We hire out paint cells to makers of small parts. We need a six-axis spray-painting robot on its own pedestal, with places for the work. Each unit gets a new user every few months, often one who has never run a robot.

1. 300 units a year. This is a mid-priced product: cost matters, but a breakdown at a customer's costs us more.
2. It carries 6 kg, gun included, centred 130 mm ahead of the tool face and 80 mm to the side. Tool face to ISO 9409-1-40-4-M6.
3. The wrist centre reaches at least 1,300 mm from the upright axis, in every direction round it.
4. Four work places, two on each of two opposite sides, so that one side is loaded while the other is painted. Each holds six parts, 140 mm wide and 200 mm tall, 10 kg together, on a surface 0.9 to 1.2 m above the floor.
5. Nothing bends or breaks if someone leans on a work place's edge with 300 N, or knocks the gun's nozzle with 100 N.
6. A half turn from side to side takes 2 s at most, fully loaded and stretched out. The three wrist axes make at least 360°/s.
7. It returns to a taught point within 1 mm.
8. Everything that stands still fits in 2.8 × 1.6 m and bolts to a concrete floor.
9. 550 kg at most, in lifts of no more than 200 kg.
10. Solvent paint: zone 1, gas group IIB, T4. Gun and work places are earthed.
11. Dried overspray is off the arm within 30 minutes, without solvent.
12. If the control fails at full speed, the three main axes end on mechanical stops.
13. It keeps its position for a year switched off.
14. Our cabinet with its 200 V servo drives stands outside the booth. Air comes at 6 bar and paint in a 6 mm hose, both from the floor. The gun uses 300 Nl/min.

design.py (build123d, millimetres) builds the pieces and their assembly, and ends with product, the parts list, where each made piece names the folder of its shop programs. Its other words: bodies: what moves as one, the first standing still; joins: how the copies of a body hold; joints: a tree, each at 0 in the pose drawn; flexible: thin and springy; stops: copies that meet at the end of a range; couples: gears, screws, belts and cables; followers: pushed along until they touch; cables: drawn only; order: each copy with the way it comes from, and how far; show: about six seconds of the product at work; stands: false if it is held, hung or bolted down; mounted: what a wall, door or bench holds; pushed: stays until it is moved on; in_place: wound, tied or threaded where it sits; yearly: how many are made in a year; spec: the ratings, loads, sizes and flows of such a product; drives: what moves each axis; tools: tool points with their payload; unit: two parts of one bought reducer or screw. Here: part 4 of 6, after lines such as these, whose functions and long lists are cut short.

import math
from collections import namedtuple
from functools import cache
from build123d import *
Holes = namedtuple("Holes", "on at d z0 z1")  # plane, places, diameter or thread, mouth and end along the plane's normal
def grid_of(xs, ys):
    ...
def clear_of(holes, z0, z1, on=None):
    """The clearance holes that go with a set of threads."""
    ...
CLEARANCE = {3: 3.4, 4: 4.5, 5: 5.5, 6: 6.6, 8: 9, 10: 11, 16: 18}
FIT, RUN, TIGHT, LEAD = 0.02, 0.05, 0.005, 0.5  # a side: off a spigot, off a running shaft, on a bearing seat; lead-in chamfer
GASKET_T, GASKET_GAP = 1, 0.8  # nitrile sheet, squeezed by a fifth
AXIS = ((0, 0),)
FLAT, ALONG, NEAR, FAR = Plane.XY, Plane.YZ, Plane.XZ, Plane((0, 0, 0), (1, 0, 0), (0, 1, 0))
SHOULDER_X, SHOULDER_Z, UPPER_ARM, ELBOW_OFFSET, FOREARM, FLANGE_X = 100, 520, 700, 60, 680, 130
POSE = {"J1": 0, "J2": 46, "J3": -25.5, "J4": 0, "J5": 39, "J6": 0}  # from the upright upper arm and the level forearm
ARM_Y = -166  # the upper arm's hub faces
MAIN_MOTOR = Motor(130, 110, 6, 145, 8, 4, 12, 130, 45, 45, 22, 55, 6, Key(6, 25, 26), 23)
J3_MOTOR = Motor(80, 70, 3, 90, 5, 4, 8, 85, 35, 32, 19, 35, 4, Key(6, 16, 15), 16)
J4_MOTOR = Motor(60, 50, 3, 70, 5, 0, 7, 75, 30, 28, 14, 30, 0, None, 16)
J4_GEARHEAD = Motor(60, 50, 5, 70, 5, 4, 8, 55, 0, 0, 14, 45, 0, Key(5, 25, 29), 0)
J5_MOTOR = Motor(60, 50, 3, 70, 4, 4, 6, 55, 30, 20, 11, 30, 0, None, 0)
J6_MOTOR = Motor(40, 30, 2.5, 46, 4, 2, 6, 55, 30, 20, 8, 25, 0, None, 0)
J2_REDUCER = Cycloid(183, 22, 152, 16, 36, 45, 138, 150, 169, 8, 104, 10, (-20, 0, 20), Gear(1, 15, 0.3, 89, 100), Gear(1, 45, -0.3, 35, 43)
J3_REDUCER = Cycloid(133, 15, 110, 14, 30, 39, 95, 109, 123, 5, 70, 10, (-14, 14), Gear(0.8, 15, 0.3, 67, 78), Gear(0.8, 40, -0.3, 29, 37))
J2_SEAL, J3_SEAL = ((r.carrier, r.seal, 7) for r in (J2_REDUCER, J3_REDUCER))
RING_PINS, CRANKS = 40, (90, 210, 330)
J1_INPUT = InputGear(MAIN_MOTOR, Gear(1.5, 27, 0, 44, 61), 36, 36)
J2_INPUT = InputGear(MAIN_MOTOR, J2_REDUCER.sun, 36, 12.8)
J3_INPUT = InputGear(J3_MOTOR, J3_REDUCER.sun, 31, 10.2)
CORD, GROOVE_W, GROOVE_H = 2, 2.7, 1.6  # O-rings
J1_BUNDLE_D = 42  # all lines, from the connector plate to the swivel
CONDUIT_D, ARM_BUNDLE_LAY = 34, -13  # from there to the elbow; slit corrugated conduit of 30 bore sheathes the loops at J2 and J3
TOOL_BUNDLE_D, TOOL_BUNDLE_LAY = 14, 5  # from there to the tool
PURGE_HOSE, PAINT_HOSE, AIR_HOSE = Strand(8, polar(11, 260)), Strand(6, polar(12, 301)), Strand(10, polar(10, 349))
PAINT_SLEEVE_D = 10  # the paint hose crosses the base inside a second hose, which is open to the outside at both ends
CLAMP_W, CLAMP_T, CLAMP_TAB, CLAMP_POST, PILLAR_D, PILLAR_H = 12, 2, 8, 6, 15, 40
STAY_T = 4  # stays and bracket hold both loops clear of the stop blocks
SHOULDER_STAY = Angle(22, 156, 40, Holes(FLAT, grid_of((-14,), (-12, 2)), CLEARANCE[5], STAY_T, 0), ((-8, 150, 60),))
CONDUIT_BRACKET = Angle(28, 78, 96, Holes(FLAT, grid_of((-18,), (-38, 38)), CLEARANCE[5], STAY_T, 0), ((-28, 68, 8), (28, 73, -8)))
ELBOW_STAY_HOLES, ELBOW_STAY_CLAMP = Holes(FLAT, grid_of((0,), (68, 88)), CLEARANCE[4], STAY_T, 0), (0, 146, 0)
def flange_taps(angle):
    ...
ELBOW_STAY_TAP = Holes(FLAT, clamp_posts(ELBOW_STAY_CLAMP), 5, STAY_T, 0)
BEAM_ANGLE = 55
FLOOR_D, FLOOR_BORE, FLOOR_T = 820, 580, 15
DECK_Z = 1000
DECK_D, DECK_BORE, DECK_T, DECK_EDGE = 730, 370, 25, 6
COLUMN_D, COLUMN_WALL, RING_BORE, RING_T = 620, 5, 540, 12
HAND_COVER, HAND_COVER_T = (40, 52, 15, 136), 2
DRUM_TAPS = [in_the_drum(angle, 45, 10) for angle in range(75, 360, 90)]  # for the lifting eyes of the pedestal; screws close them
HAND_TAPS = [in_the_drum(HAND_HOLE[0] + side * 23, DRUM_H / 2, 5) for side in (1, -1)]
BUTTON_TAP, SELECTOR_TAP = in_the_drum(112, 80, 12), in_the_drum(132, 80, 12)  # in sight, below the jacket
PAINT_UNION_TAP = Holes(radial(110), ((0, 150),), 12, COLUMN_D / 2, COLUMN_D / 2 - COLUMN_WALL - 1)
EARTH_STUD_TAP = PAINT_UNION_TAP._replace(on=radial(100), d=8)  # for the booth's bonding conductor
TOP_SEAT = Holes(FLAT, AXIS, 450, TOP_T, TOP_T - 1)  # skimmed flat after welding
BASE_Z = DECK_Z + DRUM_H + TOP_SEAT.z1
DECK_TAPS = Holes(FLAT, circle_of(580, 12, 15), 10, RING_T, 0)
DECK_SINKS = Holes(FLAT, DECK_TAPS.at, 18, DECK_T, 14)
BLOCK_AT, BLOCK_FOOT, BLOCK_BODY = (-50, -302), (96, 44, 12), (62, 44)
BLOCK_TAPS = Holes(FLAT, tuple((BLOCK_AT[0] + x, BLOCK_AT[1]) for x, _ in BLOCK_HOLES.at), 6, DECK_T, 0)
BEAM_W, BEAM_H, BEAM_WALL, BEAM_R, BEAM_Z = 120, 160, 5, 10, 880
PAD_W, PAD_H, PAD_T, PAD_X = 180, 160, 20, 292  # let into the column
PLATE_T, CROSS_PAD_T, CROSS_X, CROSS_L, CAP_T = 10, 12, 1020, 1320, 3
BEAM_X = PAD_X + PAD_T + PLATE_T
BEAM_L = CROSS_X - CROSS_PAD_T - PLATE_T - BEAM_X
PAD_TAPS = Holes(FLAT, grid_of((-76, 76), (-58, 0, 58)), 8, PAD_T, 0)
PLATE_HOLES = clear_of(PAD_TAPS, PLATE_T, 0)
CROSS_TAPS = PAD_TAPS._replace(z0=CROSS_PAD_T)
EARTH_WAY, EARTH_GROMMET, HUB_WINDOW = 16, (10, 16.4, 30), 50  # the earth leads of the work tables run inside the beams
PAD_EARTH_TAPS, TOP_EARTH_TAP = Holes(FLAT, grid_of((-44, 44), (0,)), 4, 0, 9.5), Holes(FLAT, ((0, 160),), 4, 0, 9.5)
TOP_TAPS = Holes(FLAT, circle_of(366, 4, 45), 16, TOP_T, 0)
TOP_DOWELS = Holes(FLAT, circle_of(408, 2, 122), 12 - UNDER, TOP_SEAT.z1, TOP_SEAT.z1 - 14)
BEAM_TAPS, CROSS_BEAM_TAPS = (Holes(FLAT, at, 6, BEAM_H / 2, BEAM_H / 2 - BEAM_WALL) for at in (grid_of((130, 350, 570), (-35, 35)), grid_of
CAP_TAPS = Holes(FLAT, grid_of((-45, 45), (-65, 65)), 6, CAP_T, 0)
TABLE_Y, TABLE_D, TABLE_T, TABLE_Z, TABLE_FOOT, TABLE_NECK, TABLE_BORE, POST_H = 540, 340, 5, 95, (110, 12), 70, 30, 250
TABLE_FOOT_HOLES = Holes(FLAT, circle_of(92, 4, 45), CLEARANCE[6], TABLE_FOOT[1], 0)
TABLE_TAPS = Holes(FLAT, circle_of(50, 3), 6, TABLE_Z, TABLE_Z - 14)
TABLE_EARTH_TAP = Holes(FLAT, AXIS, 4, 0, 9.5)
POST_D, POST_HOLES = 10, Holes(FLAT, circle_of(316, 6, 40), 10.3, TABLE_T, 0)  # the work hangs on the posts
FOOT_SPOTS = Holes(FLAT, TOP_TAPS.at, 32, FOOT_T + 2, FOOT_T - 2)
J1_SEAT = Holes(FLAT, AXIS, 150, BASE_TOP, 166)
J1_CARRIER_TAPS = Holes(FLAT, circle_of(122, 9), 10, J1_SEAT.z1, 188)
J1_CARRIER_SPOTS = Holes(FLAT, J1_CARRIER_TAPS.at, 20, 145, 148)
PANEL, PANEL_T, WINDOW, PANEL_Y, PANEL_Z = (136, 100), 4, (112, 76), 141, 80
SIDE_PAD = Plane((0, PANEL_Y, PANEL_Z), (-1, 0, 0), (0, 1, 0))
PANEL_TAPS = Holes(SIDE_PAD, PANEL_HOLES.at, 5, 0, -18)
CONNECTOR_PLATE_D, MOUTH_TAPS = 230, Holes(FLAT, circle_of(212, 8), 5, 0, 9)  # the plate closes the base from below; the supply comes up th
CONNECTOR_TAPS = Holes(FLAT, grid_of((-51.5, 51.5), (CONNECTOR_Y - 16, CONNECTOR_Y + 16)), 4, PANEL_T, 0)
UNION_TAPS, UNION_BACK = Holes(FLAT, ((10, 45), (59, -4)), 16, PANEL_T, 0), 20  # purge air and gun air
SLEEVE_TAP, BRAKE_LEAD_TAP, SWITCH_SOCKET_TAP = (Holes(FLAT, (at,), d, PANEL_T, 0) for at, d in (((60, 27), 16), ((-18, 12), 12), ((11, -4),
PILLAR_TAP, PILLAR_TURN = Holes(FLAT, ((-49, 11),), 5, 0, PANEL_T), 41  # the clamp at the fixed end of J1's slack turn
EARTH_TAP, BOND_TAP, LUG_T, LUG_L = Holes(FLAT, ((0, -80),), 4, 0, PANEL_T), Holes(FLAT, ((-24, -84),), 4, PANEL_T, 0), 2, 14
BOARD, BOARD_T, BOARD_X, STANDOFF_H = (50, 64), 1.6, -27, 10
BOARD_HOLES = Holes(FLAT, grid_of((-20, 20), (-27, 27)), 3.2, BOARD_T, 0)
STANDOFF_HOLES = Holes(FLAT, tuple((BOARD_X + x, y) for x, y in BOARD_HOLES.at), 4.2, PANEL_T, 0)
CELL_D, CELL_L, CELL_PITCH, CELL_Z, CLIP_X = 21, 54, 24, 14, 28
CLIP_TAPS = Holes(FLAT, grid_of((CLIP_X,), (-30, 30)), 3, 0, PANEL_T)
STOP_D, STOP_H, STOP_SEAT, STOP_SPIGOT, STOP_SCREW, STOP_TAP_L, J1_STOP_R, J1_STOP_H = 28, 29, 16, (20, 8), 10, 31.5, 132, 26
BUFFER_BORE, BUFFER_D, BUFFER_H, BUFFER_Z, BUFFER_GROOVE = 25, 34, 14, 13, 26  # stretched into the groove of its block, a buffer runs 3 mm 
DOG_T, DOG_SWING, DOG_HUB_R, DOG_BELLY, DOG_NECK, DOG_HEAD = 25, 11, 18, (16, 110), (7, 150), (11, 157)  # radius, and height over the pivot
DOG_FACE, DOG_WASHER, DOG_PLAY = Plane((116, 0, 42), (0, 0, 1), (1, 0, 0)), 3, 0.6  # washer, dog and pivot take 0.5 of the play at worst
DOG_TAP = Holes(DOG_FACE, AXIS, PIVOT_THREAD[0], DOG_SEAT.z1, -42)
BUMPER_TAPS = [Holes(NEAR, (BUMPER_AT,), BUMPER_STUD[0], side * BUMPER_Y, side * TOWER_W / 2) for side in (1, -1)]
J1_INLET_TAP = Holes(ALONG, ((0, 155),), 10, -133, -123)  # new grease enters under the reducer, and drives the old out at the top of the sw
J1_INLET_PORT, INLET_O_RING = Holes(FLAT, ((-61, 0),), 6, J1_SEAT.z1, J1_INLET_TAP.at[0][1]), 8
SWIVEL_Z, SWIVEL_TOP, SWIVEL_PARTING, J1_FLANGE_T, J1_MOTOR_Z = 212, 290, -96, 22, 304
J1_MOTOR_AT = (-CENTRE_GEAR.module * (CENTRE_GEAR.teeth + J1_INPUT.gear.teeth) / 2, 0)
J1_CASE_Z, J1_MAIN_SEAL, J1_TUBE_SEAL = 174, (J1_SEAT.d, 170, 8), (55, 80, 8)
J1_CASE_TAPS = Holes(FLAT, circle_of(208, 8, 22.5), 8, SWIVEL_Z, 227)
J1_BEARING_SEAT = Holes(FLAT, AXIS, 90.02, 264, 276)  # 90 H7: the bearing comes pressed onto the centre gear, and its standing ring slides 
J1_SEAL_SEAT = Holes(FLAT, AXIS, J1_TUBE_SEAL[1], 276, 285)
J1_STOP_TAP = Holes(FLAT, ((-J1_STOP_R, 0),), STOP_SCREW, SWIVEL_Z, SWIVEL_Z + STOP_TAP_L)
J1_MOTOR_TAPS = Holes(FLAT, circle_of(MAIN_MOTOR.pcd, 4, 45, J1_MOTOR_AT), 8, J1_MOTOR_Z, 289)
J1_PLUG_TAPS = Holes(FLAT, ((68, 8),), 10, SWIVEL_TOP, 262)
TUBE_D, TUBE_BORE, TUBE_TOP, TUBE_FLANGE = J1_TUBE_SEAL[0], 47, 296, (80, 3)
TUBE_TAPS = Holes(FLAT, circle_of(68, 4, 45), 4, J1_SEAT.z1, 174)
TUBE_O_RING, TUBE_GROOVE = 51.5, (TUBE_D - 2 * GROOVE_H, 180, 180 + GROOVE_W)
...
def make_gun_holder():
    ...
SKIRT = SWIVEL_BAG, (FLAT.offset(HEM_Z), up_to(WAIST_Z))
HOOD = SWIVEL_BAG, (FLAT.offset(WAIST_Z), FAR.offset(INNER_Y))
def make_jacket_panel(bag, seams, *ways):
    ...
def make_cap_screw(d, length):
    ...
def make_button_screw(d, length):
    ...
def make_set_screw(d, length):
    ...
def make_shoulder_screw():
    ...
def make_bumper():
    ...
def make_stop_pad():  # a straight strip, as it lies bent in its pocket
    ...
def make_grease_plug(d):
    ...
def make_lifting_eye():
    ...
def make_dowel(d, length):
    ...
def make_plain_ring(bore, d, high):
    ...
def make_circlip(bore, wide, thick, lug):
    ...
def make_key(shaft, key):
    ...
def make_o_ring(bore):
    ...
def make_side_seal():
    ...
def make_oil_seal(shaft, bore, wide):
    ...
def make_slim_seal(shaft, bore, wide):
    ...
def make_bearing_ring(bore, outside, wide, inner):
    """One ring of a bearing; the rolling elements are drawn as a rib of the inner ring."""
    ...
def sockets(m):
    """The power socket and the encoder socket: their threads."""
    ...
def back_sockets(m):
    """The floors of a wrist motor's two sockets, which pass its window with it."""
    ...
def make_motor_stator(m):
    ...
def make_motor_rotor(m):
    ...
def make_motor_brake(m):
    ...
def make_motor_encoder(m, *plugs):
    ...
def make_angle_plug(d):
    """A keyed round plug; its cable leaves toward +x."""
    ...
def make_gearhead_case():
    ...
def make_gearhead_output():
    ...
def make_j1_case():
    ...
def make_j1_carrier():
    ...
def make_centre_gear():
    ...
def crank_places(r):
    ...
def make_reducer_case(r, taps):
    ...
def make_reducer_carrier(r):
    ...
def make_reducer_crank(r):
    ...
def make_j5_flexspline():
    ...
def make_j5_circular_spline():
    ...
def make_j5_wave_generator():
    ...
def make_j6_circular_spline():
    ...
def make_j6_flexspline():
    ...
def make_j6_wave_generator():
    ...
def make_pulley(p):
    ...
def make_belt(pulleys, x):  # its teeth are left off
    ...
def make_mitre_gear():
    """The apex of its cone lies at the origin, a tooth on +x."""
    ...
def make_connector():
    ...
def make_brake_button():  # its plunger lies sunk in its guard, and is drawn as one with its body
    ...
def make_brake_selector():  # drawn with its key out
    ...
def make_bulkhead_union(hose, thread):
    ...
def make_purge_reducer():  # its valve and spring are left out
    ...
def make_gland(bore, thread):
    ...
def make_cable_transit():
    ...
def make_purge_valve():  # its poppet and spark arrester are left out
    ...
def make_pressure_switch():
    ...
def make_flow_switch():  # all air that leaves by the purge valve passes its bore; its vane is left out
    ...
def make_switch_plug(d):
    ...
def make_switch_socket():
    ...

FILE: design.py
def make_earth_stud():  # its nuts are drawn as one round
    r = EARTH_STUD_TAP.d / 2
    with BuildPart() as post:
        spin([(0, -8), (r, -8, LEAD), (r, 0), (7, 0), (7, 14, 1), (r, 14), (r, 20, LEAD), (0, 20)])
    return post.part


@cache
def make_earth_lug():  # its lead leaves toward +y
    with BuildPart() as lug:
        band(4.3, 8, 0, LUG_T)
        block((4, 4), 1, LUG_T, at=((0, 5),))
        boss(4, -6, -LUG_L, NEAR, ((0, 2.5),))
    return lug.part


def clamp_eye(d):
    """The middle of the bundle, from the foot of the clamp's screw."""
    return 0, d / 2 + CLAMP_TAB, d / 2 + CLAMP_T


@cache
def make_harness_clamp(d):  # as pressed round the bundle, which runs along x
    _, y, z = clamp_eye(d)
    with BuildPart() as clamp:
        boss(d + 2 * CLAMP_T, -CLAMP_W / 2, CLAMP_W / 2, ALONG, ((y, z),))
        block((CLAMP_W, y + 6), 0, CLAMP_T, at=((0, y / 2 - 3),))
        drilled(Holes(ALONG, ((y, z),), d, -CLAMP_W, CLAMP_W), Holes(FLAT, AXIS, CLEARANCE[5], 0, CLAMP_T))
    return clamp.part


def make_cell():
    with BuildPart() as cell:
        spin([(0, -CELL_L / 2), (CELL_D / 2, -CELL_L / 2, 0.6), (CELL_D / 2, CELL_L / 2, 0.6), (0, CELL_L / 2)])
    return cell.part


def make_cell_clip():
    with BuildPart() as clip:
        block((12, 68), 0, 3, r=3)
        block((2 * CELL_PITCH + 2, 30), 0, CELL_Z + 2)
        boss(CELL_D, -20, 20, NEAR, grid_of((-CELL_PITCH / 2, CELL_PITCH / 2), (CELL_Z,)), mode=Mode.SUBTRACT)
        drilled(clear_of(CLIP_TAPS, 0, 3, Plane((-CLIP_X, 0, 0))))
    return clip.part


def make_cable_entry(strands):
    with BuildPart() as entry:
        block(ENTRY[:2], 0, ENTRY[2], r=4)
        drilled(ENTRY_HOLES, *(Holes(FLAT, (s.at,), s.d, 0, ENTRY[2]) for s in strands))
    return entry.part


def block_sockets():
    """The floors of the socket block's sockets: for the two harnesses, and for the four leads from the wrist's motors."""
    (x, y), (length, width, _) = SOCKET_AT, SOCKET_BLOCK
    return ([HARNESS_ENTRY.shift_origin(HARNESS_ENTRY.from_local_coords(s.at)).offset(x + length / 2 - SOCKET_DEPTH - HARNESS_ENTRY.origin.X) for s in HARNESS_ENDS[:2]],
            [Plane((u, y - width / 2 + SOCKET_DEPTH, z), (1, 0, 0), (0, -1, 0)) for u, z in WRIST_SOCKETS])


def plug_body(p, on=FLAT, mode=Mode.ADD):
    """One corner is cut off, so that it goes in one way only; a barb latches it."""
    x, y = p.code * p.wide / 2, p.thick / 2
    extrude(on * rounded((-x, -y), (x, -y), (x, y - 3), (x - 3 * p.code, y), (-x, y)), p.long, on.z_dir, mode=mode)
    extrude(Plane(on.origin, on.y_dir, on.x_dir) * rounded((-y, 1), (-y, 4), (-y - PLUG_BARB, 4)), 2, both=True, mode=mode)


@cache
def make_plug(p):
    with BuildPart() as plug:
        plug_body(p)
    return plug.part


def make_socket_block():
    floor = JUNCTION_WAY.z0
    with BuildPart() as distributor:
        block(SOCKET_BLOCK[:2], floor, floor - SOCKET_BLOCK[2], at=(SOCKET_AT,), r=2)
        block((26, SOCKET_BLOCK[1]), floor, floor - SOCKET_FOOT, at=((15, SOCKET_AT[1]),), r=2)
        drilled(clear_of(SOCKET_TAPS, floor, floor - SOCKET_FOOT))
        for plugs, planes in zip((HARNESS_PLUGS, WRIST_PLUGS), block_sockets()):
            for p, on in zip(plugs.values(), planes):
                plug_body(p, on, Mode.SUBTRACT)
    return distributor.part


def make_valve_block():
    length, width, high = VALVE_BLOCK
    with BuildPart() as valves:
        block((length, width), 0, high, r=3)
        boss(AIR_HOSE.d + 5, -width / 2, -width / 2 - PORT_L, NEAR, ((VALVE_INLET, high / 2),))
        boss(10, length / 2, length / 2 + PORT_L, ALONG, grid_of(VALVE_OUTLETS, (high / 2,)))
        boss(12, -width / 2, -width / 2 - 8, NEAR, grid_of((-9, 7), (high / 2,)))  # knobs of the atomising and the fan pressure
        drilled(clear_of(VALVE_TAPS, 0, high, FLAT), Holes(FLAT, VALVE_TAPS.at, 8, high, VALVE_GRIP))
    return valves.part


def make_regulator():
    with BuildPart() as regulator:
        body = rounded((220, -6, 3), (258, -6, 3), (258, FITTING_TAP.z0, 4), (220, FITTING_TAP.z0, 4), (208, 44), (186, 40, 3), (186, 32), (220, 25))
        extrude(NEAR.offset(TONGUE_T / 2) * body, REGULATOR_T, (0, 1, 0))
        boss(34, TONGUE_T / 2, 14, NEAR, ((239, 42),), taper=15)  # diaphragm cap
        drilled(clear_of(REGULATOR_TAPS, TONGUE_T / 2, -18, NEAR), FITTING_TAP, REGULATOR_EARTH)
    return regulator.part


def make_hose_fitting():
    with BuildPart() as fitting:
        spin([(0, -6), (5, -6, LEAD), (5, 0), (7, 0), (7, 6), (5.5, 6), (5.5, 24, 1.5), (0, 24)])
        boss(10, 0, -22, ALONG, ((0, 17),))
    return fitting.part


def make_gun_body():
    with BuildPart() as body:
        spin([(0, 0), (50, 0, 4), (47, 42), (0, 42)], GUN_AXIS)
        extrude(NEAR.offset(-TONGUE_T / 2) * rounded((358, 16, 5), (382, -4), (404, 22), (388, 44, 5)), 12, (0, 1, 0))  # mounting lug
        extrude(NEAR.offset(-TONGUE_T / 2) * rounded(*HOLDER), TONGUE_T + 0.5, (0, -1, 0), mode=Mode.SUBTRACT)
        spin([(0, 5), (9, 5), (9, -40, 1), (7, -40), (7, -72, 2), (0, -72)], GUN_AXIS.shift_origin(GUN_AXIS.from_local_coords((-24, -8))))  # needle adjuster
        boss(10, 2, -18, GUN_AXIS, (GUN_PORT,))  # push-in ports for paint and air
        boss(10, AIR_PORT_X, AIR_PORT_X + 28, ALONG, AIR_PORTS)
        drilled(GUN_TAPS, GUN_EARTH)
    return body.part


def make_gun_shroud():
    with BuildPart() as shroud:
        with BuildSketch(section_plane(GUN_AXIS)):
            with BuildLine():
                bell = ThreePointArc((46, 42), (36, 86), (13, 121))
                Polyline(bell @ 1, (5, 121), (4, 126), (1, 126), (1, 118), (0, 118), (0, 42), bell @ 0)
            make_face()
        revolve(axis=Axis(GUN_AXIS.origin, GUN_AXIS.z_dir))
    return shroud.part


def make_draw_cord(neck):  # drawn tight round a neck of that diameter
    with BuildPart() as cord:
        with BuildSketch(Plane.XZ), Locations(((neck + CORD_D) / 2, -CORD_D / 2)):
            Circle(CORD_D / 2)
        revolve(axis=Axis.Z)
    return cord.part


# ================================================================ places
def seats(place, holes, grip=0):
    """Where the screws of these threads stand, their heads that far before the mouth."""
    up = holes.z0 > holes.z1
    return [place * holes.on.location * Pos(*p, holes.z0 + (grip if up else -grip)) * Rot(0 if up else 180, 0, 0) for p in holes.at]


def pins(place, holes, length, sunk):
    """Where dowels stand that are sunk that far into these holes."""
    return [seat * Pos(0, 0, length - sunk) * Rot(180, 0, 0) for seat in seats(place, holes)]


def set_screw_seat(place, r, z, length):
    return place * Pos(r - SHAFT_FLAT + length, 0, z) * Rot(0, 90, 0)


def plug_seat(place, m, k, turn=0):
    return seats(place, sockets(m)[k], -7)[0] * Rot(0, 0, turn)


def lug_seats(*studs):
    """Each stud has its place, its thread, the height of what lies under the lug, and the lug's turn."""
    return [s * Rot(0, 0, turn) for place, taps, over, turn in studs for s in seats(place, taps, over)]


def crank_seats(place, r):
    """The three cranks, each turned into mesh with the input gear."""
    return [place * Pos(*p) * Rot(0, 0, a + 180 + (180 + a * r.sun.teeth) / r.planet.teeth) for a, p in zip(CRANKS, crank_places(r))]


PEDESTAL = Rot(0, 0, BEAM_ANGLE)
SIDES = [PEDESTAL * Rot(0, 0, angle) for angle in (0, 180)]
DECK = PEDESTAL * Pos(0, 0, DECK_Z - DECK_T)
PADS = [side * Pos(PAD_X, 0, BEAM_Z) * ALONG.location for side in SIDES]
CROSSES = [side * Pos(CROSS_X + BEAM_W / 2, 0, BEAM_Z) for side in SIDES]
CROSS_PADS = [pad * Pos(0, 0, CROSS_X - PAD_X) * Rot(180, 0, 0) for pad in PADS]
BEAMS = [side * Pos(BEAM_X, 0, BEAM_Z) for side in SIDES]
CAPS = [place * Rot(0, 0, angle) * NEAR.offset(CROSS_L / 2).location for place in CROSSES for angle in (0, 180)]
TABLES = [place * Pos(0, y, BEAM_H / 2) for place in CROSSES for y in (-TABLE_Y, TABLE_Y)]
COLUMN, DRUM = PEDESTAL * Pos(0, 0, FLOOR_T), PEDESTAL * Pos(0, 0, DECK_Z)
BASE = Pos(0, 0, BASE_Z)
TOP = BASE * Pos(0, 0, -TOP_SEAT.z1)
UNDERSIDE, SIDE = BASE * Pos(0, 0, -GASKET_GAP) * Rot(180, 0, 0), BASE * SIDE_PAD.offset(GASKET_GAP).location
BOARD_AT = SIDE * Pos(BOARD_X, 0, PANEL_T - STANDOFF_H) * Rot(180, 0, 0)
CLIP = SIDE * Pos(CLIP_X, 0, 0) * Rot(180, 0, 0)
DOG = BASE * DOG_FACE.offset(DOG_WASHER).location
SWIVEL = BASE * Rot(0, 0, POSE["J1"])
J1_DRIVE = SWIVEL * Pos(*J1_MOTOR_AT, J1_MOTOR_Z) * Rot(0, 180, 0)
J2 = SWIVEL * J2_FACE.location
J2_DRIVE = J2 * Pos(0, 0, -J2_BARREL_L) * Rot(0, 0, 180)  # its plugs point down, away from the loop
LINK = SWIVEL * Pos(SHOULDER_X, 0, SHOULDER_Z) * Rot(0, POSE["J2"] - 90, 0)
ARM = LINK * NEAR.offset(-ARM_Y).location
J2_OUT = J2 * Rot(0, 0, 90 - POSE["J2"])
J2_SHAFT = J2_OUT * Pos(0, 0, -J2_BARREL_L)
ELBOW = LINK * Pos(UPPER_ARM, 0, 0) * Rot(0, 90 + POSE["J3"], 0) * Pos(0, 0, ELBOW_OFFSET)
J3 = ELBOW * J3_FACE.location
J3_DRIVE = J3 * Pos(0, 0, -J3_BARREL_L) * Rot(0, 0, 90)
J3_OUT = J3 * Rot(0, 0, 90 + POSE["J3"])
J3_SHAFT = J3_OUT * Pos(0, 0, -J3_BARREL_L)
J4 = ELBOW * ALONG.location
J4_HEAD = J4 * Pos(*J4_MOTOR_AT, LID_X)
J4_DRIVE = J4_HEAD * Pos(0, 0, -J4_GEARHEAD.stator)
J4_SHAFT = J4_HEAD * Rot(0, 0, 180 / PINION.teeth)
ROLL = J4 * Rot(0, 0, POSE["J4"])
WRIST = ELBOW * Rot(POSE["J4"], 0, 0) * Pos(FOREARM, 0, 0)
J5 = WRIST * FAR.location
J5_DRIVE, J6_DRIVE = (J5 * Pos(x, 0, SIDE_FLOOR) for x in (J5_MOTOR_X, J6_MOTOR_X))
PULLEY_SEATS = [J5 * Pos(J5_MOTOR_X, 0), J5, J5 * Pos(J6_MOTOR_X, 0), J5 * Rot(0, 0, POSE["J5"])]
TILT = WRIST * Rot(0, POSE["J5"], 0)
CROSS = TILT * FAR.location
J6 = TILT * ALONG.location
J6_SHAFT_AT = J6 * Rot(0, 0, 180 / BEVEL_TEETH)
TOOL = TILT * Rot(POSE["J6"], 0, 0)
FLANGE = TOOL * ALONG.location
BRACKET = TOOL * NEAR.offset(TONGUE_T / 2).location
GUN_HOLDER = TOOL * NEAR.offset(-TONGUE_T / 2).location
STOP_SEATS = [s for place, taps in ((SWIVEL, J1_STOP_TAP), (SWIVEL, J2_STOP_TAP), (ARM, ARM_STOP_TAPS[0]), (ARM, ARM_STOP_TAPS[1]), (ELBOW, J3_STOP_TAP)) for s in seats(place, taps)]
PLUG_SEATS = [s for place, taps in ((SWIVEL, J1_PLUG_TAPS), (SWIVEL, J2_PLUG_TAP), (ARM, ARM_PLUG_TAPS[0]), (ARM, ARM_PLUG_TAPS[1]), (J4, J4_PLUG_TAP),
                                    (ELBOW, J4_DRAIN_TAP), (ELBOW, J3_OUTLET_TAP), (BASE, J1_INLET_TAP)) for s in seats(place, taps)]
POWER_PLUGS, ENCODER_PLUGS = ([plug_seat(place, m, k, turns[k]) for place, m, turns in (
    (J1_DRIVE, MAIN_MOTOR, (135, 180)), (J2_DRIVE, MAIN_MOTOR, (0, 0)), (J3_DRIVE, J3_MOTOR, (0, -30)), (J4_DRIVE, J4_MOTOR, (150, 180)))] for k in (0, 1))
STAYS = [SWIVEL * J2_STAY_TAPS.on.location, ARM * ARM_BRACKET_TAPS.on.location, J4 * LID_STAY_TAPS.on.location]
PILLAR = seats(UNDERSIDE, PILLAR_TAP)[0] * Rot(0, 0, PILLAR_TURN)

BASE_CLAMP, ELBOW_CLAMP = PILLAR * Pos(0, 0, PILLAR_H), seats(STAYS[2], ELBOW_STAY_TAP)[0] * Rot(0, 0, ELBOW_STAY_CLAMP[2])
CLAMP_SEATS = [s * Rot(0, 0, c[2]) for stay, angle in zip(STAYS, (SHOULDER_STAY, CONDUIT_BRACKET)) for s, c in zip(seats(stay, flange_taps(angle)), angle.clamps)] + [ELBOW_CLAMP]
ELBOW_POST, TOOL_POST = seats(ELBOW, ELBOW_CLAMP_TAP)[0] * Rot(0, 0, 180), seats(FLANGE, TOOL_CLAMP_TAP)[0] * Rot(0, 0, -90)
HOSE_CLAMP_SEATS = [ELBOW_POST * Pos(0, 0, CLAMP_POST), seats(WRIST, WRIST_CLAMP_TAP)[0] * Rot(0, 0, 180), TOOL_POST * Pos(0, 0, CLAMP_POST)]
EARTH_SEATS = lug_seats((UNDERSIDE, EARTH_TAP, 0, -90), (ARM, ARM_EARTH_TAP, 0, -90), (J4, BOX_EARTH_TAP, 0, -110), (TOOL, REGULATOR_EARTH, 0, 90), (TOOL, REGULATOR_EARTH, LUG_T, -90),
                        (TOOL, GUN_EARTH, 0, 0), (J4, FLOOR_EARTH_TAP, 0, 180))
BOND_SEATS = lug_seats(*((place, TABLE_EARTH_TAP, 0, turn) for place, turn in zip(TABLES, (180, 0, 180, 0))), *((pad, PAD_EARTH_TAPS, 0, 0) for pad in PADS), (TOP, TOP_EARTH_TAP, 0, 90),
                       (UNDERSIDE, BOND_TAP, 0, 90), (PADS[0], PAD_EARTH_TAPS._replace(at=PAD_EARTH_TAPS.at[:1]), LUG_T, 180), (TOP, TOP_EARTH_TAP, LUG_T, -90))
ENTRIES, VALVES = [J4 * on.location for on in (HARNESS_ENTRY, LEAD_ENTRY)], J4 * JUNCTION_ROOF.location
HARNESS_SOCKETS, BOX_SOCKETS = ([J4 * on.location for on in planes] for planes in block_sockets())
MOTOR_SOCKETS = [place * on.location for place, m in ((J5_DRIVE, J5_MOTOR), (J6_DRIVE, J6_MOTOR)) for on in back_sockets(m)]
SWITCHES = [seats(WRIST, tap)[0] for tap in (VALVE_TAP, SWITCH_TAP)]
SWITCH_SOCKETS = [s * Pos(0, 0, -SWITCH_TAIL) * Rot(180, 0, 0) for s in SWITCHES]
STACK, BELT_COVER = (place * Pos(0, 0, GASKET_GAP) for place in (SWIVEL, J5))
SQUEEZED = Pos(0, 0, -(GASKET_GAP + GASKET_T) / 2)  # a gasket, from the face of its cover
LENGTHWISE = Rot(0, 90, 0)
SUNK = GROOVE_H / 2  # an O-ring's middle, under the face

if __name__ == "__main__":
    cap = make_cap_screw
    assembly = Compound(children=[
        PEDESTAL * make_floor_plate(),  # Floor plate-1
        COLUMN * make_column(),  # Column-1
        DECK * Pos(0, 0, -RING_T) * make_column_ring(),  # Column ring-1
        *[pad * make_beam_plate(PAD_TAPS, PAD_EARTH_TAPS) for pad in PADS],  # Beam pad
        *[pad * Pos(0, 0, z) * make_beam_plate(PLATE_HOLES) for pad in PADS for z in (PAD_T, PAD_T + PLATE_T + BEAM_L)],  # Beam plate
        *[place * make_beam() for place in BEAMS],  # Beam
        *[place * make_cross_beam() for place in CROSSES],  # Cross beam
        *[pad * make_beam_plate(CROSS_TAPS) for pad in CROSS_PADS],  # Cross pad
        *[place * make_beam_cap() for place in CAPS],  # Beam cap
        *[s * cap(8, 25) for pad in PADS for s in seats(pad, PAD_TAPS, PLATE_T)],  # Beam screw
        *[s * cap(8, 20) for pad in CROSS_PADS for s in seats(pad, CROSS_TAPS, PLATE_T)],  # Cross beam screw
        *[s * make_button_screw(6, 8) for places, taps in ((BEAMS, BEAM_TAPS), (CROSSES, CROSS_BEAM_TAPS)) for place in places for s in seats(place, taps)],  # Masking screw
        *[s * make_button_screw(6, 8) for place in CAPS for s in seats(place, CAP_TAPS)],  # Beam cap screw
        *[place * make_table_hub() for place in TABLES],  # Table hub
        *[s * cap(6, 20) for place in TABLES for s in seats(place, TABLE_FOOT_HOLES)],  # Table hub screw
        *[place * Pos(0, 0, TABLE_Z) * make_work_table() for place in TABLES],  # Work table
        *[place * Pos(*p, TABLE_Z) * make_table_post() for place in TABLES for p in POST_HOLES.at],  # Table post
        *[s * make_button_screw(6, 16) for place in TABLES for s in seats(place, TABLE_TAPS, TABLE_T)],  # Table screw
        DECK * make_deck(),  # Deck-1
        DRUM * make_drum(),  # Drum-1
        *[seats(DRUM, tap)[0] * cap(10, 16) for tap in DRUM_TAPS],  # Drum screw
        DRUM * make_hand_cover(),  # Hand hole cover-1
        *[seats(DRUM, tap, HAND_COVER_T)[0] * cap(5, 10) for tap in HAND_TAPS],  # Hand hole screw
        TOP * make_top_flange(),  # Top flange-1
        *[s * make_dowel(12, 28) for s in pins(TOP, TOP_DOWELS, 28, 14)],  # Base dowel
        *[s * cap(10, 25) for s in seats(DECK * Pos(0, 0, -RING_T), DECK_TAPS, DECK_SINKS.z1)],  # Deck screw
        DECK * Pos(*BLOCK_AT, DECK_T) * make_deck_block(),  # Deck block-1
        *[s * cap(6, 20) for s in seats(DECK, BLOCK_TAPS, BLOCK_FOOT[2])],  # Deck block screw
        seats(COLUMN, EARTH_STUD_TAP)[0] * make_earth_stud(),  # Earth stud-1
        *[pad * Pos(0, 0, z) * make_plain_ring(*EARTH_GROMMET) for pad in PADS for z in (0, PAD_T + PLATE_T + BEAM_L)],  # Beam grommet
        *[s * make_earth_lug() for s in BOND_SEATS],  # Bonding lug
        *[BOND_SEATS[k] * Pos(0, 0, LUG_T) * cap(4, 10) for k in (0, 1, 2, 3, 10, 5, 6, 7, 11, 9)],  # Bonding screw

        BASE * make_base(),  # Base-1
        *[BASE * Pos(*p, FOOT_SPOTS.z1) * make_plain_ring(17, 30, 3) for p in TOP_TAPS.at],  # Base washer
        *[BASE * Pos(*p, FOOT_SPOTS.z1 + 3) * cap(16, 35) for p in TOP_TAPS.at],  # Base bolt
        UNDERSIDE * make_connector_plate(),  # Connector plate-1
        UNDERSIDE * SQUEEZED * make_base_gasket(),  # Base gasket-1
        UNDERSIDE * Pos(0, 0, PANEL_T) * make_connector(),  # Main connector-1
        *[s * cap(4, 8) for s in seats(UNDERSIDE, CONNECTOR_TAPS, 4)],  # Connector screw
        seats(DRUM, BUTTON_TAP)[0] * make_brake_button(),  # Brake release button-1
        seats(DRUM, SELECTOR_TAP)[0] * make_brake_selector(),  # Brake selector-1
        seats(UNDERSIDE, BRAKE_LEAD_TAP)[0] * make_gland(6, BRAKE_LEAD_TAP.d),  # Lead gland-1
        seats(COLUMN, PAINT_UNION_TAP)[0] * make_bulkhead_union(PAINT_HOSE.d, PAINT_UNION_TAP.d),  # Bulkhead union-1
        seats(UNDERSIDE, UNION_TAPS)[0] * make_purge_reducer(),  # Purge reducer-1
        seats(UNDERSIDE, UNION_TAPS)[1] * make_bulkhead_union(AIR_HOSE.d, UNION_TAPS.d),  # Air union-1
        seats(UNDERSIDE, SLEEVE_TAP)[0] * make_gland(PAINT_SLEEVE_D, SLEEVE_TAP.d),  # Sleeve gland-1
        seats(UNDERSIDE, SWITCH_SOCKET_TAP)[0] * make_switch_socket(),  # Switch socket-1
        PILLAR * make_plain_ring(5.3, PILLAR_D, PILLAR_H),  # Clamp pillar-1
        BASE_CLAMP * make_harness_clamp(J1_BUNDLE_D),  # Base clamp-1
        BASE_CLAMP * Pos(0, 0, CLAMP_T) * cap(5, 50),  # Pillar screw-1
        SIDE * SQUEEZED * make_panel_gasket(),  # Panel gasket-1
        SIDE * make_battery_panel(),  # Battery panel-1
        *[s * make_plain_ring(3, 4.2, STANDOFF_H) for s in pins(SIDE, STANDOFF_HOLES, 0, 0)],  # Standoff
        BOARD_AT * make_backup_board(),  # Backup board-1
        *[s * cap(3, 6) for s in seats(BOARD_AT, BOARD_HOLES)],  # Board screw
        CLIP * make_cell_clip(),  # Cell clip-1
        *[s * cap(3, 6) for s in seats(SIDE, CLIP_TAPS, 3)],  # Clip screw
        *[CLIP * Pos(x, 0, CELL_Z) * Rot(90, 0, 0) * make_cell() for x in (-CELL_PITCH / 2, CELL_PITCH / 2)],  # Backup cell
        *[s * cap(5, 12) for taps in (MOUTH_TAPS, PANEL_TAPS) for s in seats(BASE, taps, GASKET_GAP + PANEL_T)],  # Panel screw
        DOG * Rot(0, 0, -DOG_SWING) * make_stop_dog(),  # Stop dog-1
        BASE * DOG_FACE.location * make_plain_ring(17, 30, DOG_WASHER),  # Dog washer-1
        seats(BASE, DOG_TAP)[0] * make_shoulder_screw(),  # Dog pivot-1
        *[seats(BASE, tap)[0] * make_bumper() for tap in BUMPER_TAPS],  # Dog buffer
        BASE * Pos(*J1_INLET_PORT.at[0], J1_SEAT.z1 + SUNK) * make_o_ring(INLET_O_RING),  # Grease way O-ring-1

        BASE * make_j1_carrier(),  # J1 reducer carrier-1
        SWIVEL * make_j1_case(),  # J1 reducer case-1
        SWIVEL * Pos(0, 0, J1_CASE_Z + J1_MAIN_SEAL[2]) * Rot(180, 0, 0) * make_oil_seal(*J1_MAIN_SEAL),  # J1 main oil seal-1
        SWIVEL * Rot(0, 0, 180) * make_centre_gear(),  # J1 centre gear-1
        SWIVEL * Pos(0, 0, SWIVEL_Z - SUNK) * make_o_ring(186),  # J1 case O-ring-1
        *[s * cap(10, 35) for s in seats(BASE, J1_CARRIER_TAPS, J1_SEAT.z1 - J1_CARRIER_SPOTS.z1)],  # J1 carrier screw
        *[s * cap(8, 35) for s in seats(SWIVEL, J1_CASE_TAPS, J1_FLANGE_T)],  # J1 case screw
        BASE * make_cable_tube(),  # Cable tube-1
        BASE * make_tube_liner(),  # Tube liner-1
        BASE * Pos(0, 0, TUBE_GROOVE[1] + GROOVE_W / 2) * make_o_ring(TUBE_O_RING),  # Cable tube O-ring-1
        *[s * cap(4, 8) for s in seats(BASE, TUBE_TAPS, TUBE_FLANGE[1])],  # Cable tube screw
        SWIVEL * make_swivel(),  # Swivel-1
        STACK * Pos(0, 0, SWIVEL_TOP) * SQUEEZED * make_stack_gasket(),  # Stack gasket-1
        STACK * Pos(0, 0, SWIVEL_TOP) * make_stack_foot(),  # Stack foot-1
        STACK * make_stack_tube(),  # Stack tube-1
        *[s * cap(5, 12) for s in seats(STACK, STACK_TAPS, STACK_FOOT_T)],  # Stack screw
        SWIVEL * make_cable_transit(),  # Cable transit-1
        SWIVEL * Pos(0, 0, J1_BEARING_SEAT.z1 - 10) * make_bearing_ring(70, 90, 10, True),  # J1 bearing inner ring-1
        SWIVEL * Pos(0, 0, J1_BEARING_SEAT.z1 - 10) * make_bearing_ring(70, 90, 10, False),  # J1 bearing outer ring-1
        SWIVEL * Pos(0, 0, J1_SEAL_SEAT.z1 - J1_TUBE_SEAL[2]) * make_oil_seal(*J1_TUBE_SEAL),  # J1 oil seal-1
        *[place * make_motor_stator(MAIN_MOTOR) for place in (J1_DRIVE, J2_DRIVE)],  # Main motor stator
        *[place * make_motor_rotor(MAIN_MOTOR) for place in (J1_DRIVE, J2_SHAFT)],  # Main motor rotor
        *[place * make_motor_brake(MAIN_MOTOR) for place in (J1_DRIVE, J2_DRIVE)],  # Main motor brake
        *[place * make_motor_encoder(MAIN_MOTOR) for place in (J1_DRIVE, J2_DRIVE)],  # Main motor encoder
        *[place * make_key(MAIN_MOTOR.shaft, MAIN_MOTOR.key) for place in (J1_DRIVE, J2_SHAFT)],  # Main motor key
        *[place * Pos(0, 0, -SUNK) * make_o_ring(MAIN_MOTOR.pilot + 2) for place in (J1_DRIVE, J2_DRIVE)],  # Main motor O-ring
        *[s * cap(8, 25) for taps in (J1_MOTOR_TAPS, J2_MOTOR_TAPS) for s in seats(SWIVEL, taps, MAIN_MOTOR.flange)],  # Main motor screw
        *[s * make_angle_plug(MAIN_MOTOR.plug) for s in POWER_PLUGS[:2]],  # Main power plug
        J1_DRIVE * make_input_gear(J1_INPUT),  # J1 input gear-1
        J1_DRIVE * Pos(0, 0, J1_INPUT.gear.z1) * cap(6, 16),  # J1 gear screw-1
        *[seats(SWIVEL, taps)[0] * Rot(0, 0, turn) * make_lifting_eye() for taps, turn in zip(EYE_TAPS, (90, 150, 40))],  # Lifting eye

        J2 * make_reducer_case(J2_REDUCER, J2_CASE_TAPS),  # J2 reducer case-1
        J2_OUT * make_reducer_carrier(J2_REDUCER),  # J2 reducer carrier-1
        *[s * make_reducer_crank(J2_REDUCER) for s in crank_seats(J2_OUT, J2_REDUCER)],  # J2 reducer crank
        J2 * Pos(0, 0, J2_REDUCER.front - J2_SEAL[2]) * make_oil_seal(*J2_SEAL),  # J2 oil seal-1
        J2 * Pos(0, 0, SUNK) * make_o_ring(J2_REDUCER.pilot + 1),  # J2 case O-ring-1
        J2 * Pos(0, 0, J2_REDUCER.face - SUNK) * make_o_ring(J2_REDUCER.carrier - 9),  # J2 carrier O-ring-1
        pins(J2_OUT, carrier_dowel(J2_REDUCER), 16, 8)[0] * make_dowel(6, 16),  # J2 dowel-1
        *[s * cap(8, 35) for s in seats(SWIVEL, J2_CASE_TAPS, J2_REDUCER.flange_t)],  # J2 case screw
        *[s * cap(10, 35) for s in seats(J2_OUT, carrier_taps(J2_REDUCER), HUB_GRIP)],  # J2 carrier screw
        ARM * HUBS[0].offset(HUB_FLOOR).location * make_pressure_ring(J2_REDUCER),  # J2 pressure ring-1
        J2_SHAFT * make_input_gear(J2_INPUT),  # J2 input gear-1
        J2_SHAFT * Pos(0, 0, J2_INPUT.gear.z1) * cap(6, 60),  # J2 gear screw-1
        ARM * make_upper_arm(),  # Upper arm-1
        ARM * Pos(0, 0, COVER_Z) * make_hub_cover(0),  # Shoulder cover-1
        ARM * Pos(UPPER_ARM, 0, COVER_Z) * make_hub_cover(1),  # Elbow cover-1
        *[s * cap(5, 10) for taps in COVER_TAPS for s in seats(ARM, taps, COVER_T)],  # Hub cover screw
        STAYS[0] * make_angle_bracket(SHOULDER_STAY),  # Shoulder stay-1
        STAYS[1] * make_angle_bracket(CONDUIT_BRACKET),  # Conduit bracket-1
        *[s * cap(5, 12) for s in seats(SWIVEL, J2_STAY_TAPS, STAY_T) + seats(ARM, ARM_BRACKET_TAPS, STAY_T)],  # Stay screw
        STAYS[2] * make_elbow_stay(),  # Elbow stay-1
        *[s * cap(4, 10) for s in seats(J4, LID_STAY_TAPS, STAY_T)],  # Elbow stay screw
        ELBOW_POST * make_plain_ring(5.3, 10, CLAMP_POST),  # Clamp spacer-1
        *[s * make_harness_clamp(CONDUIT_D) for s in CLAMP_SEATS],  # Harness clamp
        *[s * make_harness_clamp(TOOL_BUNDLE_D) for s in HOSE_CLAMP_SEATS],  # Hose clamp
        *[s * Pos(0, 0, CLAMP_T) * cap(5, 8) for s in CLAMP_SEATS],  # Stay clamp screw
        HOSE_CLAMP_SEATS[0] * Pos(0, 0, CLAMP_T) * cap(5, 16),  # Clamp screw-1
        HOSE_CLAMP_SEATS[1] * Pos(0, 0, CLAMP_T) * cap(5, 10),  # Wrist clamp screw-1
        TOOL_POST * make_plain_ring(5.3, 10, CLAMP_POST),  # Tool clamp spacer-1
        HOSE_CLAMP_SEATS[2] * Pos(0, 0, CLAMP_T) * cap(5, 16),  # Tool clamp screw-1
        *[s * make_earth_lug() for s in EARTH_SEATS],  # Earth lug
        EARTH_SEATS[0] * Pos(0, 0, LUG_T) * cap(4, 6),  # Base earth screw-1
        EARTH_SEATS[1] * Pos(0, 0, LUG_T) * cap(4, 8),  # Arm earth screw-1
        *[EARTH_SEATS[k] * Pos(0, 0, LUG_T) * cap(4, 10) for k in (2, 4, 5, 6)],  # Earth screw

        J3 * make_reducer_case(J3_REDUCER, J3_CASE_TAPS),  # J3 reducer case-1
        J3_OUT * make_reducer_carrier(J3_REDUCER),  # J3 reducer carrier-1
        *[s * make_reducer_crank(J3_REDUCER) for s in crank_seats(J3_OUT, J3_REDUCER)],  # J3 reducer crank
        J3 * Pos(0, 0, J3_REDUCER.front - J3_SEAL[2]) * make_oil_seal(*J3_SEAL),  # J3 oil seal-1
        J3 * Pos(0, 0, SUNK) * make_o_ring(J3_REDUCER.pilot + 1),  # J3 case O-ring-1
        J3 * Pos(0, 0, J3_REDUCER.face - SUNK) * make_o_ring(J3_REDUCER.carrier - 9),  # J3 carrier O-ring-1
        pins(J3_OUT, carrier_dowel(J3_REDUCER), 16, 8)[0] * make_dowel(4, 16),  # J3 dowel-1
        *[s * cap(5, 25) for s in seats(ELBOW, J3_CASE_TAPS, J3_REDUCER.flange_t)],  # J3 case screw
        *[s * cap(10, 35) for s in seats(J3_OUT, carrier_taps(J3_REDUCER), HUB_GRIP)],  # J3 carrier screw
        ARM * HUBS[1].offset(HUB_FLOOR).location * make_pressure_ring(J3_REDUCER),  # J3 pressure ring-1
        J3_DRIVE * make_motor_stator(J3_MOTOR),  # J3 motor stator-1
        J3_SHAFT * make_motor_rotor(J3_MOTOR),  # J3 motor rotor-1
        J3_DRIVE * make_motor_brake(J3_MOTOR),  # J3 motor brake-1
        J3_DRIVE * make_motor_encoder(J3_MOTOR),  # J3 motor encoder-1
        J3_SHAFT * make_key(J3_MOTOR.shaft, J3_MOTOR.key),  # J3 motor key-1
        J3_DRIVE * Pos(0, 0, -SUNK) * make_o_ring(J3_MOTOR.pilot + 2),  # J3 motor O-ring-1
        *[s * cap(5, 20) for s in seats(ELBOW, J3_MOTOR_TAPS, J3_MOTOR.flange)],  # J3 motor screw
        J3_SHAFT * make_input_gear(J3_INPUT),  # J3 input gear-1
        J3_SHAFT * Pos(0, 0, J3_INPUT.gear.z1) * cap(4, 55),  # J3 gear screw-1
        ELBOW * make_elbow_housing(),  # Elbow housing-1
        STOP_SEATS[0] * make_j1_stop_block(),  # J1 stop block-1
        *[s * make_stop_block() for s in STOP_SEATS[1:]],  # Stop block
        *[s * Pos(0, 0, STOP_SEAT) * cap(STOP_SCREW, 45) for s in STOP_SEATS],  # Stop screw
        *[s * Pos(0, 0, BUFFER_Z) * make_plain_ring(BUFFER_BORE, BUFFER_D, BUFFER_H) for s in STOP_SEATS[1:]],  # Stop buffer
        *[s * make_grease_plug(10) for s in PLUG_SEATS],  # Grease plug

        J4 * make_elbow_lid(),  # Elbow lid-1
        J4 * Pos(0, 0, LID_END) * make_lid_gasket(),  # Lid gasket-1
        *[s * make_dowel(4, 16) for s in pins(ELBOW, LID_DOWELS, 16, 8)],  # Lid dowel
        *[s * cap(5, 25) for s in seats(ELBOW, LID_TAPS, DRUM_X - LID_X)],  # Lid screw
        J4 * make_cable_sleeve(),  # Cable sleeve-1
        J4 * Pos(0, 0, LID_END + STOP_RING_PLAY) * make_stop_ring(),  # J4 stop ring-1
        *[J4 * Pos(0, 0, LID_END + STOP_RING_PLAY + PAD_POCKET[1] - J4_PAD[1]) * Rot(0, 0, turn) * make_stop_pad() for turn in (0, -sum(J4_PAD_SPAN))],  # J4 stop pad
        J4 * Pos(*LID_STOP.at[0], LID_X) * make_dowel(J4_POST, 22),  # J4 stop post-1
        J4 * Pos(0, 0, SLEEVE_GROOVE[1]) * make_circlip(SLEEVE_GROOVE[0], 4.2, 1.75, 5.8),  # Sleeve circlip-1
        J4 * make_junction_box(),  # Junction box-1
        J4 * Pos(0, 0, LID_X - SUNK) * make_o_ring(JUNCTION_O_RING),  # Junction O-ring-1
        *[s * cap(4, 16) for s in seats(J4, JUNCTION_TAPS, JUNCTION_FLOOR)],  # Junction screw
        J4 * make_socket_block(),  # Socket block-1
        *[s * cap(4, 20) for s in seats(J4, SOCKET_TAPS, JUNCTION_FLOOR + SOCKET_FOOT)],  # Socket block screw

        HARNESS_SOCKETS[0] * make_plug(HARNESS_PLUGS["Power harness plug"]),  # Power harness plug-1
        HARNESS_SOCKETS[1] * make_plug(HARNESS_PLUGS["Signal harness plug"]),  # Signal harness plug-1
        *[s[0] * make_plug(WRIST_PLUGS["J5 power plug"]) for s in (BOX_SOCKETS, MOTOR_SOCKETS)],  # J5 power plug
        *[s[1] * make_plug(WRIST_PLUGS["J5 encoder plug"]) for s in (BOX_SOCKETS, MOTOR_SOCKETS)],  # J5 encoder plug
        *[s[2] * make_plug(WRIST_PLUGS["J6 power plug"]) for s in (BOX_SOCKETS, MOTOR_SOCKETS)],  # J6 power plug
        *[s[3] * make_plug(WRIST_PLUGS["J6 encoder plug"]) for s in (BOX_SOCKETS, MOTOR_SOCKETS)],  # J6 encoder plug
        J4 * make_junction_cover(),  # Junction cover-1
        J4 * Pos(0, 0, JUNCTION_X) * SQUEEZED * make_junction_gasket(),  # Junction gasket-1
        *[s * cap(4, 12) for s in seats(J4, JUNCTION_COVER_TAPS, JUNCTION_X - JUNCTION_COVER_X)],  # Junction cover screw
        ENTRIES[0] * make_cable_entry(HARNESS_ENDS),  # Harness entry-1
        ENTRIES[1] * make_cable_entry(ELBOW_LEADS),  # Lead entry-1
        *[s * cap(4, 20) for entry in ENTRIES for s in seats(entry, ENTRY_HOLES)],  # Entry screw
        seats(J4, PURGE_TAP)[0] * make_bulkhead_union(PURGE_HOSE.d, PURGE_TAP.d),  # Purge union-1
        VALVES * make_valve_block(),  # Gun valve block-1
        *[s * cap(4, 20) for s in seats(J4, VALVE_TAPS, VALVE_GRIP)],  # Valve block screw
        J4_HEAD * make_gearhead_case(),  # J4 gearhead case-1
        J4_SHAFT * make_gearhead_output(),  # J4 gearhead output-1
        J4_DRIVE * make_motor_stator(J4_MOTOR),  # J4 motor stator-1
        J4_DRIVE * make_motor_rotor(J4_MOTOR),  # J4 motor rotor-1
        J4_DRIVE * make_motor_brake(J4_MOTOR),  # J4 motor brake-1
        J4_DRIVE * make_motor_encoder(J4_MOTOR),  # J4 motor encoder-1
        J4_SHAFT * make_key(J4_GEARHEAD.shaft, J4_GEARHEAD.key),  # J4 motor key-1
        J4_HEAD * Pos(0, 0, -SUNK) * make_o_ring(J4_GEARHEAD.pilot + 2),  # J4 motor O-ring-1
        *[s * cap(5, 16) for s in seats(J4, J4_MOTOR_TAPS, J4_GEARHEAD.flange)],  # J4 motor screw
        *[s * make_angle_plug(J3_MOTOR.plug) for s in POWER_PLUGS[2:]],  # Power plug
        *[s * make_angle_plug(12) for s in ENCODER_PLUGS],  # Encoder plug
        J4_SHAFT * make_pinion(),  # J4 pinion-1
        seats(J4_SHAFT, PINION_TAP, -1.01)[0] * make_set_screw(5, 6),  # Pinion set screw-1
        ROLL * make_ring_gear(),  # J4 ring gear-1
        ROLL * Pos(0, 0, RING_GEAR.z0) * make_oil_seal(*SLEEVE_SEAL),  # Sleeve oil seal-1
        ROLL * Pos(*GEAR_STOP.at[0], RING_GEAR.z0 - 13) * make_dowel(J4_STOP_PIN, 24),  # J4 stop pin-1
        *[s * cap(5, 20) for s in seats(ROLL, GEAR_TAPS, HUB_X - RING_GEAR.z0)],  # Ring gear screw
        ROLL * make_hub_spacer(),  # Hub spacer-1
        ROLL * Pos(0, 0, J4_BEARING_SEAT.z1) * make_bearing_ring(J4_BEARING_BORE, J4_BEARING_D, J4_BEARING_W, True),  # J4 bearing inner ring-1
        J4 * Pos(0, 0, J4_BEARING_SEAT.z1) * make_bearing_ring(J4_BEARING_BORE, J4_BEARING_D, J4_BEARING_W, False),  # J4 bearing outer ring-1
        J4 * make_bearing_cap(),  # Bearing cap-1
        J4 * Pos(0, 0, DRUM_END + GASKET_GAP) * SQUEEZED * make_cap_gasket(),  # Cap gasket-1
        *[s * cap(6, 20) for s in seats(ELBOW, J4_CAP_TAPS, J4_CAP_SINKS.z1 - DRUM_END)],  # Bearing cap screw
        J4 * Pos(0, 0, J4_CAP_END - J4_SEAL[2]) * make_oil_seal(*J4_SEAL),  # J4 oil seal-1
        ROLL * make_forearm_hub(),  # Forearm hub-1
        ROLL * make_forearm_tube(),  # Forearm tube-1
        *[s * cap(6, 25) for s in seats(ROLL, FOREARM_TAPS, HUB_END - HUB_WEB)],  # Forearm screw
        *[pins(place, hole, 16, 8)[0] * make_dowel(4, 16) for place, hole in ((ROLL, GEAR_DOWEL), (ROLL, HUB_DOWEL), (WRIST, WRIST_DOWEL))],  # Forearm dowel

        WRIST * make_wrist_housing(),  # Wrist housing-1
        *[s * cap(6, 25) for s in seats(WRIST, WRIST_TAPS, TUBE_FLANGE_T)],  # Wrist screw
        WRIST * ALONG.offset(BUSH_SEAT.z0).location * make_sleeve_bush(),  # Sleeve bush-1
        *[s * cap(3, 8) for s in seats(WRIST, BUSH_TAPS, -BUSH_HOLES.z0)],  # Bush screw
        J5 * make_side_arm(),  # Side arm-1
        *[s * make_dowel(6, 16) for s in pins(WRIST, SIDE_DOWELS, 16, 10)],  # Side arm dowel
        *[s * cap(6, 16) for s in seats(WRIST, SIDE_TAPS, SIDE_FLOOR - WRIST_FLAT)],  # Side arm screw
        J5 * Pos(0, 0, WRIST_FLAT + SUNK) * make_side_seal(),  # Side arm seal-1
        SWITCHES[0] * make_flow_switch(),  # Flow switch-1
        SWITCHES[0] * Pos(0, 0, FLOW_SWITCH_H) * make_purge_valve(),  # Purge valve-1
        SWITCHES[1] * make_pressure_switch(),  # Pressure switch-1
        SWITCH_SOCKETS[0] * make_switch_plug(SWITCH_PLUGS["Flow switch plug"]),  # Flow switch plug-1
        SWITCH_SOCKETS[1] * make_switch_plug(SWITCH_PLUGS["Pressure switch plug"]),  # Pressure switch plug-1
        BELT_COVER * make_belt_cover(),  # Belt cover-1
        BELT_COVER * Pos(0, 0, SIDE_RIM) * SQUEEZED * make_belt_cover_gasket(),  # Belt cover gasket-1
        *[s * cap(4, 16) for s in seats(BELT_COVER, SIDE_COVER_TAPS, SIDE_COVER_SINKS.z1 - SIDE_RIM)],  # Belt cover screw
        J5_DRIVE * make_motor_plate(J5_MOTOR, J5_PLATE, J5_SLOTS),  # J5 motor plate-1
        J6_DRIVE * make_motor_plate(J6_MOTOR, J6_PLATE, J6_SLOTS),  # J6 motor plate-1
        *[s * make_plain_ring(4.3, 9, 0.8) for s in seats(J5, PLATE_TAPS, MOTOR_PLATE_T)],  # Motor plate washer
        *[s * cap(4, 10) for s in seats(J5, PLATE_TAPS, MOTOR_PLATE_T + 0.8)],  # Motor plate screw
        J5_DRIVE * make_motor_stator(J5_MOTOR),  # J5 motor stator-1
        J5_DRIVE * make_motor_rotor(J5_MOTOR),  # J5 motor rotor-1
        J5_DRIVE * make_motor_brake(J5_MOTOR),  # J5 motor brake-1
        J5_DRIVE * make_motor_encoder(J5_MOTOR, "J5 power plug", "J5 encoder plug"),  # J5 motor encoder-1
        J6_DRIVE * make_motor_stator(J6_MOTOR),  # J6 motor stator-1
        J6_DRIVE * make_motor_rotor(J6_MOTOR),  # J6 motor rotor-1
        J6_DRIVE * make_motor_brake(J6_MOTOR),  # J6 motor brake-1
        J6_DRIVE * make_motor_encoder(J6_MOTOR, "J6 power plug", "J6 encoder plug"),  # J6 motor encoder-1
        *[s * cap(4, 10) for place, m in ((J5_DRIVE, J5_MOTOR), (J6_DRIVE, J6_MOTOR)) for s in seats(place, motor_taps(m)._replace(z0=0, z1=MOTOR_PLATE_T), m.flange)],  # Wrist motor screw
        PULLEY_SEATS[0] * make_pulley(J5_PULLEYS[0]),  # J5 motor pulley-1
        PULLEY_SEATS[1] * make_pulley(J5_PULLEYS[1]),  # J5 hollow pulley-1
        PULLEY_SEATS[2] * make_pulley(J6_PULLEYS[0]),  # J6 motor pulley-1
        PULLEY_SEATS[3] * make_pulley(J6_PULLEYS[1]),  # J6 shaft pulley-1
        *[set_screw_seat(s, p.bore / 2, p.screw_z, 5) * make_set_screw(3, 5) for s, p in zip(PULLEY_SEATS, J5_PULLEYS + J6_PULLEYS)],  # Pulley set screw
        J5 * make_belt(J5_PULLEYS, J5_MOTOR_X),  # J5 belt-1
        J5 * make_belt(J6_PULLEYS, J6_MOTOR_X),  # J6 belt-1
        J5 * make_j5_circular_spline(),  # J5 circular spline-1
        J5 * make_j5_wave_generator(),  # J5 wave generator-1
        CROSS * make_j5_flexspline(),  # J5 flexspline-1
        *[s * cap(3, 12) for s in seats(J5, J5_CASE_TAPS, SIDE_FLOOR - WRIST_FLAT)],  # J5 case screw
        *[s * cap(3, 16) for s in seats(TILT, J5_OUTPUT_TAPS, J5_FLANGE_Y - J5_SEAT.z1)],  # J5 output screw
        CROSS * Pos(0, 0, TILT_FLAT - J5_SEAL[2]) * make_oil_seal(*J5_SEAL),  # J5 oil seal-1
        CROSS * make_cross_shaft(),  # Cross shaft-1
        CROSS * Pos(0, 0, CROSS_SEAL_Y) * make_slim_seal(*CROSS_SEAL),  # Cross shaft oil seal-1
        CROSS * Pos(0, 0, BEVEL_BACK) * make_plain_ring(10.1, SHIM_D, CROSS_BEARINGS[0] - BEVEL_BACK),  # Mitre shim-1
        CROSS * Pos(0, 0, CROSS_BEARINGS[1] + 5) * make_plain_ring(10.1, SHIM_D, 1.5),  # Pulley shim-1
        *[CROSS * Pos(0, 0, y) * make_bearing_ring(10, 19, 5, True) for y in CROSS_BEARINGS],  # Cross bearing inner ring
        *[CROSS * Pos(0, 0, y) * make_bearing_ring(10, 19, 5, False) for y in CROSS_BEARINGS],  # Cross bearing outer ring
        *[place * make_mitre_gear() for place in (CROSS, J6_SHAFT_AT)],  # Mitre gear
        *[set_screw_seat(place, *CROSS_FLATS[0], 5) * make_set_screw(4, 5) for place in (CROSS, J6_SHAFT_AT)],  # Mitre set screw

        TILT * make_tilt_housing(),  # Tilt housing-1
        seats(TILT, WRIST_PLUG_TAP, -1)[0] * make_grease_plug(6),  # Wrist grease plug-1
        seats(TILT, WRIST_OUTLET_TAP)[0] * make_grease_plug(6),  # Wrist grease plug-2
        J6_SHAFT_AT * make_j6_shaft(),  # J6 shaft-1
        J6_SHAFT_AT * make_key(SHAFT_END, J6_KEY),  # J6 key-1
        *[J6 * Pos(0, 0, x) * make_bearing_ring(12, 32, 10, True) for x in J6_BEARINGS],  # J6 bearing inner ring
        *[J6 * Pos(0, 0, x) * make_bearing_ring(12, 32, 10, False) for x in J6_BEARINGS],  # J6 bearing outer ring
        J6 * Pos(0, 0, J6_SEAT.z1) * make_bearing_retainer(),  # Bearing retainer-1
        *[s * cap(3, 10) for s in seats(TILT, RETAINER_TAPS, RETAINER_T)],  # Retainer screw
        J6 * make_j6_circular_spline(),  # J6 circular spline-1
        J6 * Pos(0, 0, NOSE_X + SUNK) * make_o_ring(J6_SEAT.d + 2),  # J6 case O-ring-1
        J6_SHAFT_AT * make_j6_wave_generator(),  # J6 wave generator-1
        J6_SHAFT_AT * Pos(0, 0, CIRCLIP_GROOVE[1]) * make_circlip(CIRCLIP_GROOVE[0], 1.5, 0.8, 2.6),  # J6 circlip-1
        FLANGE * make_j6_flexspline(),  # J6 flexspline-1
        *[s * cap(4, 16) for s in seats(TILT, J6_CASE_TAPS, J6_FLANGE_X - NOSE_X)],  # J6 case screw
        J6 * make_nose_ring(),  # Nose ring-1
        *[s * cap(4, 40) for s in seats(TILT, NOSE_TAPS, NOSE_SINKS.z1 - NOSE_X)],  # Nose screw
        J6 * Pos(0, 0, NOSE_END - J6_SEAL[2]) * make_oil_seal(*J6_SEAL),  # J6 oil seal-1
        FLANGE * make_tool_flange(),  # Tool flange-1
        pins(FLANGE, OUTPUT_DOWEL, 10, 5)[0] * make_dowel(3, 10),  # Flange dowel-1
        *[s * cap(3, 12) for s in seats(FLANGE, J6_OUTPUT_TAPS, FLANGE_SINKS.z1 - J6_FACE_X)],  # Flange screw

        pins(FLANGE, TOOL_DOWEL, 16, 8)[0] * make_dowel(6, 16),  # Tool dowel-1
        FLANGE * make_tool_adapter(),  # Tool adapter-1
        *[s * cap(6, 25) for s in seats(FLANGE, TOOL_TAPS, ADAPTER_SINKS.z1 - FLANGE_X)],  # Adapter screw
        BRACKET * make_tool_bracket(),  # Tool bracket-1
        *[s * make_plain_ring(6.4, 12, 1.6) for s in seats(BRACKET, BRACKET_HOLES)],  # Bracket washer
        *[s * cap(6, 20) for s in seats(BRACKET, BRACKET_HOLES, 1.6)],  # Bracket screw
        GUN_HOLDER * make_gun_holder(),  # Gun holder-1
        TOOL * make_gun_body(),  # Spray gun body-1
        TOOL * make_gun_shroud(),  # Spray gun shroud-1
        *[s * cap(6, 20) for s in seats(TOOL, GUN_TAPS, TONGUE_T)],  # Gun screw
        TOOL * make_regulator(),  # Paint regulator-1
        *[s * cap(4, 30) for s in seats(BRACKET, REGULATOR_TAPS, REGULATOR_T)],  # Regulator screw
        seats(TOOL, FITTING_TAP)[0] * make_hose_fitting(),  # Hose fitting-1

        SWIVEL * make_jacket_panel(*SKIRT),  # Jacket skirt-1
        SWIVEL * make_jacket_panel(*HOOD, HOOD_WAY),  # Jacket hood-1
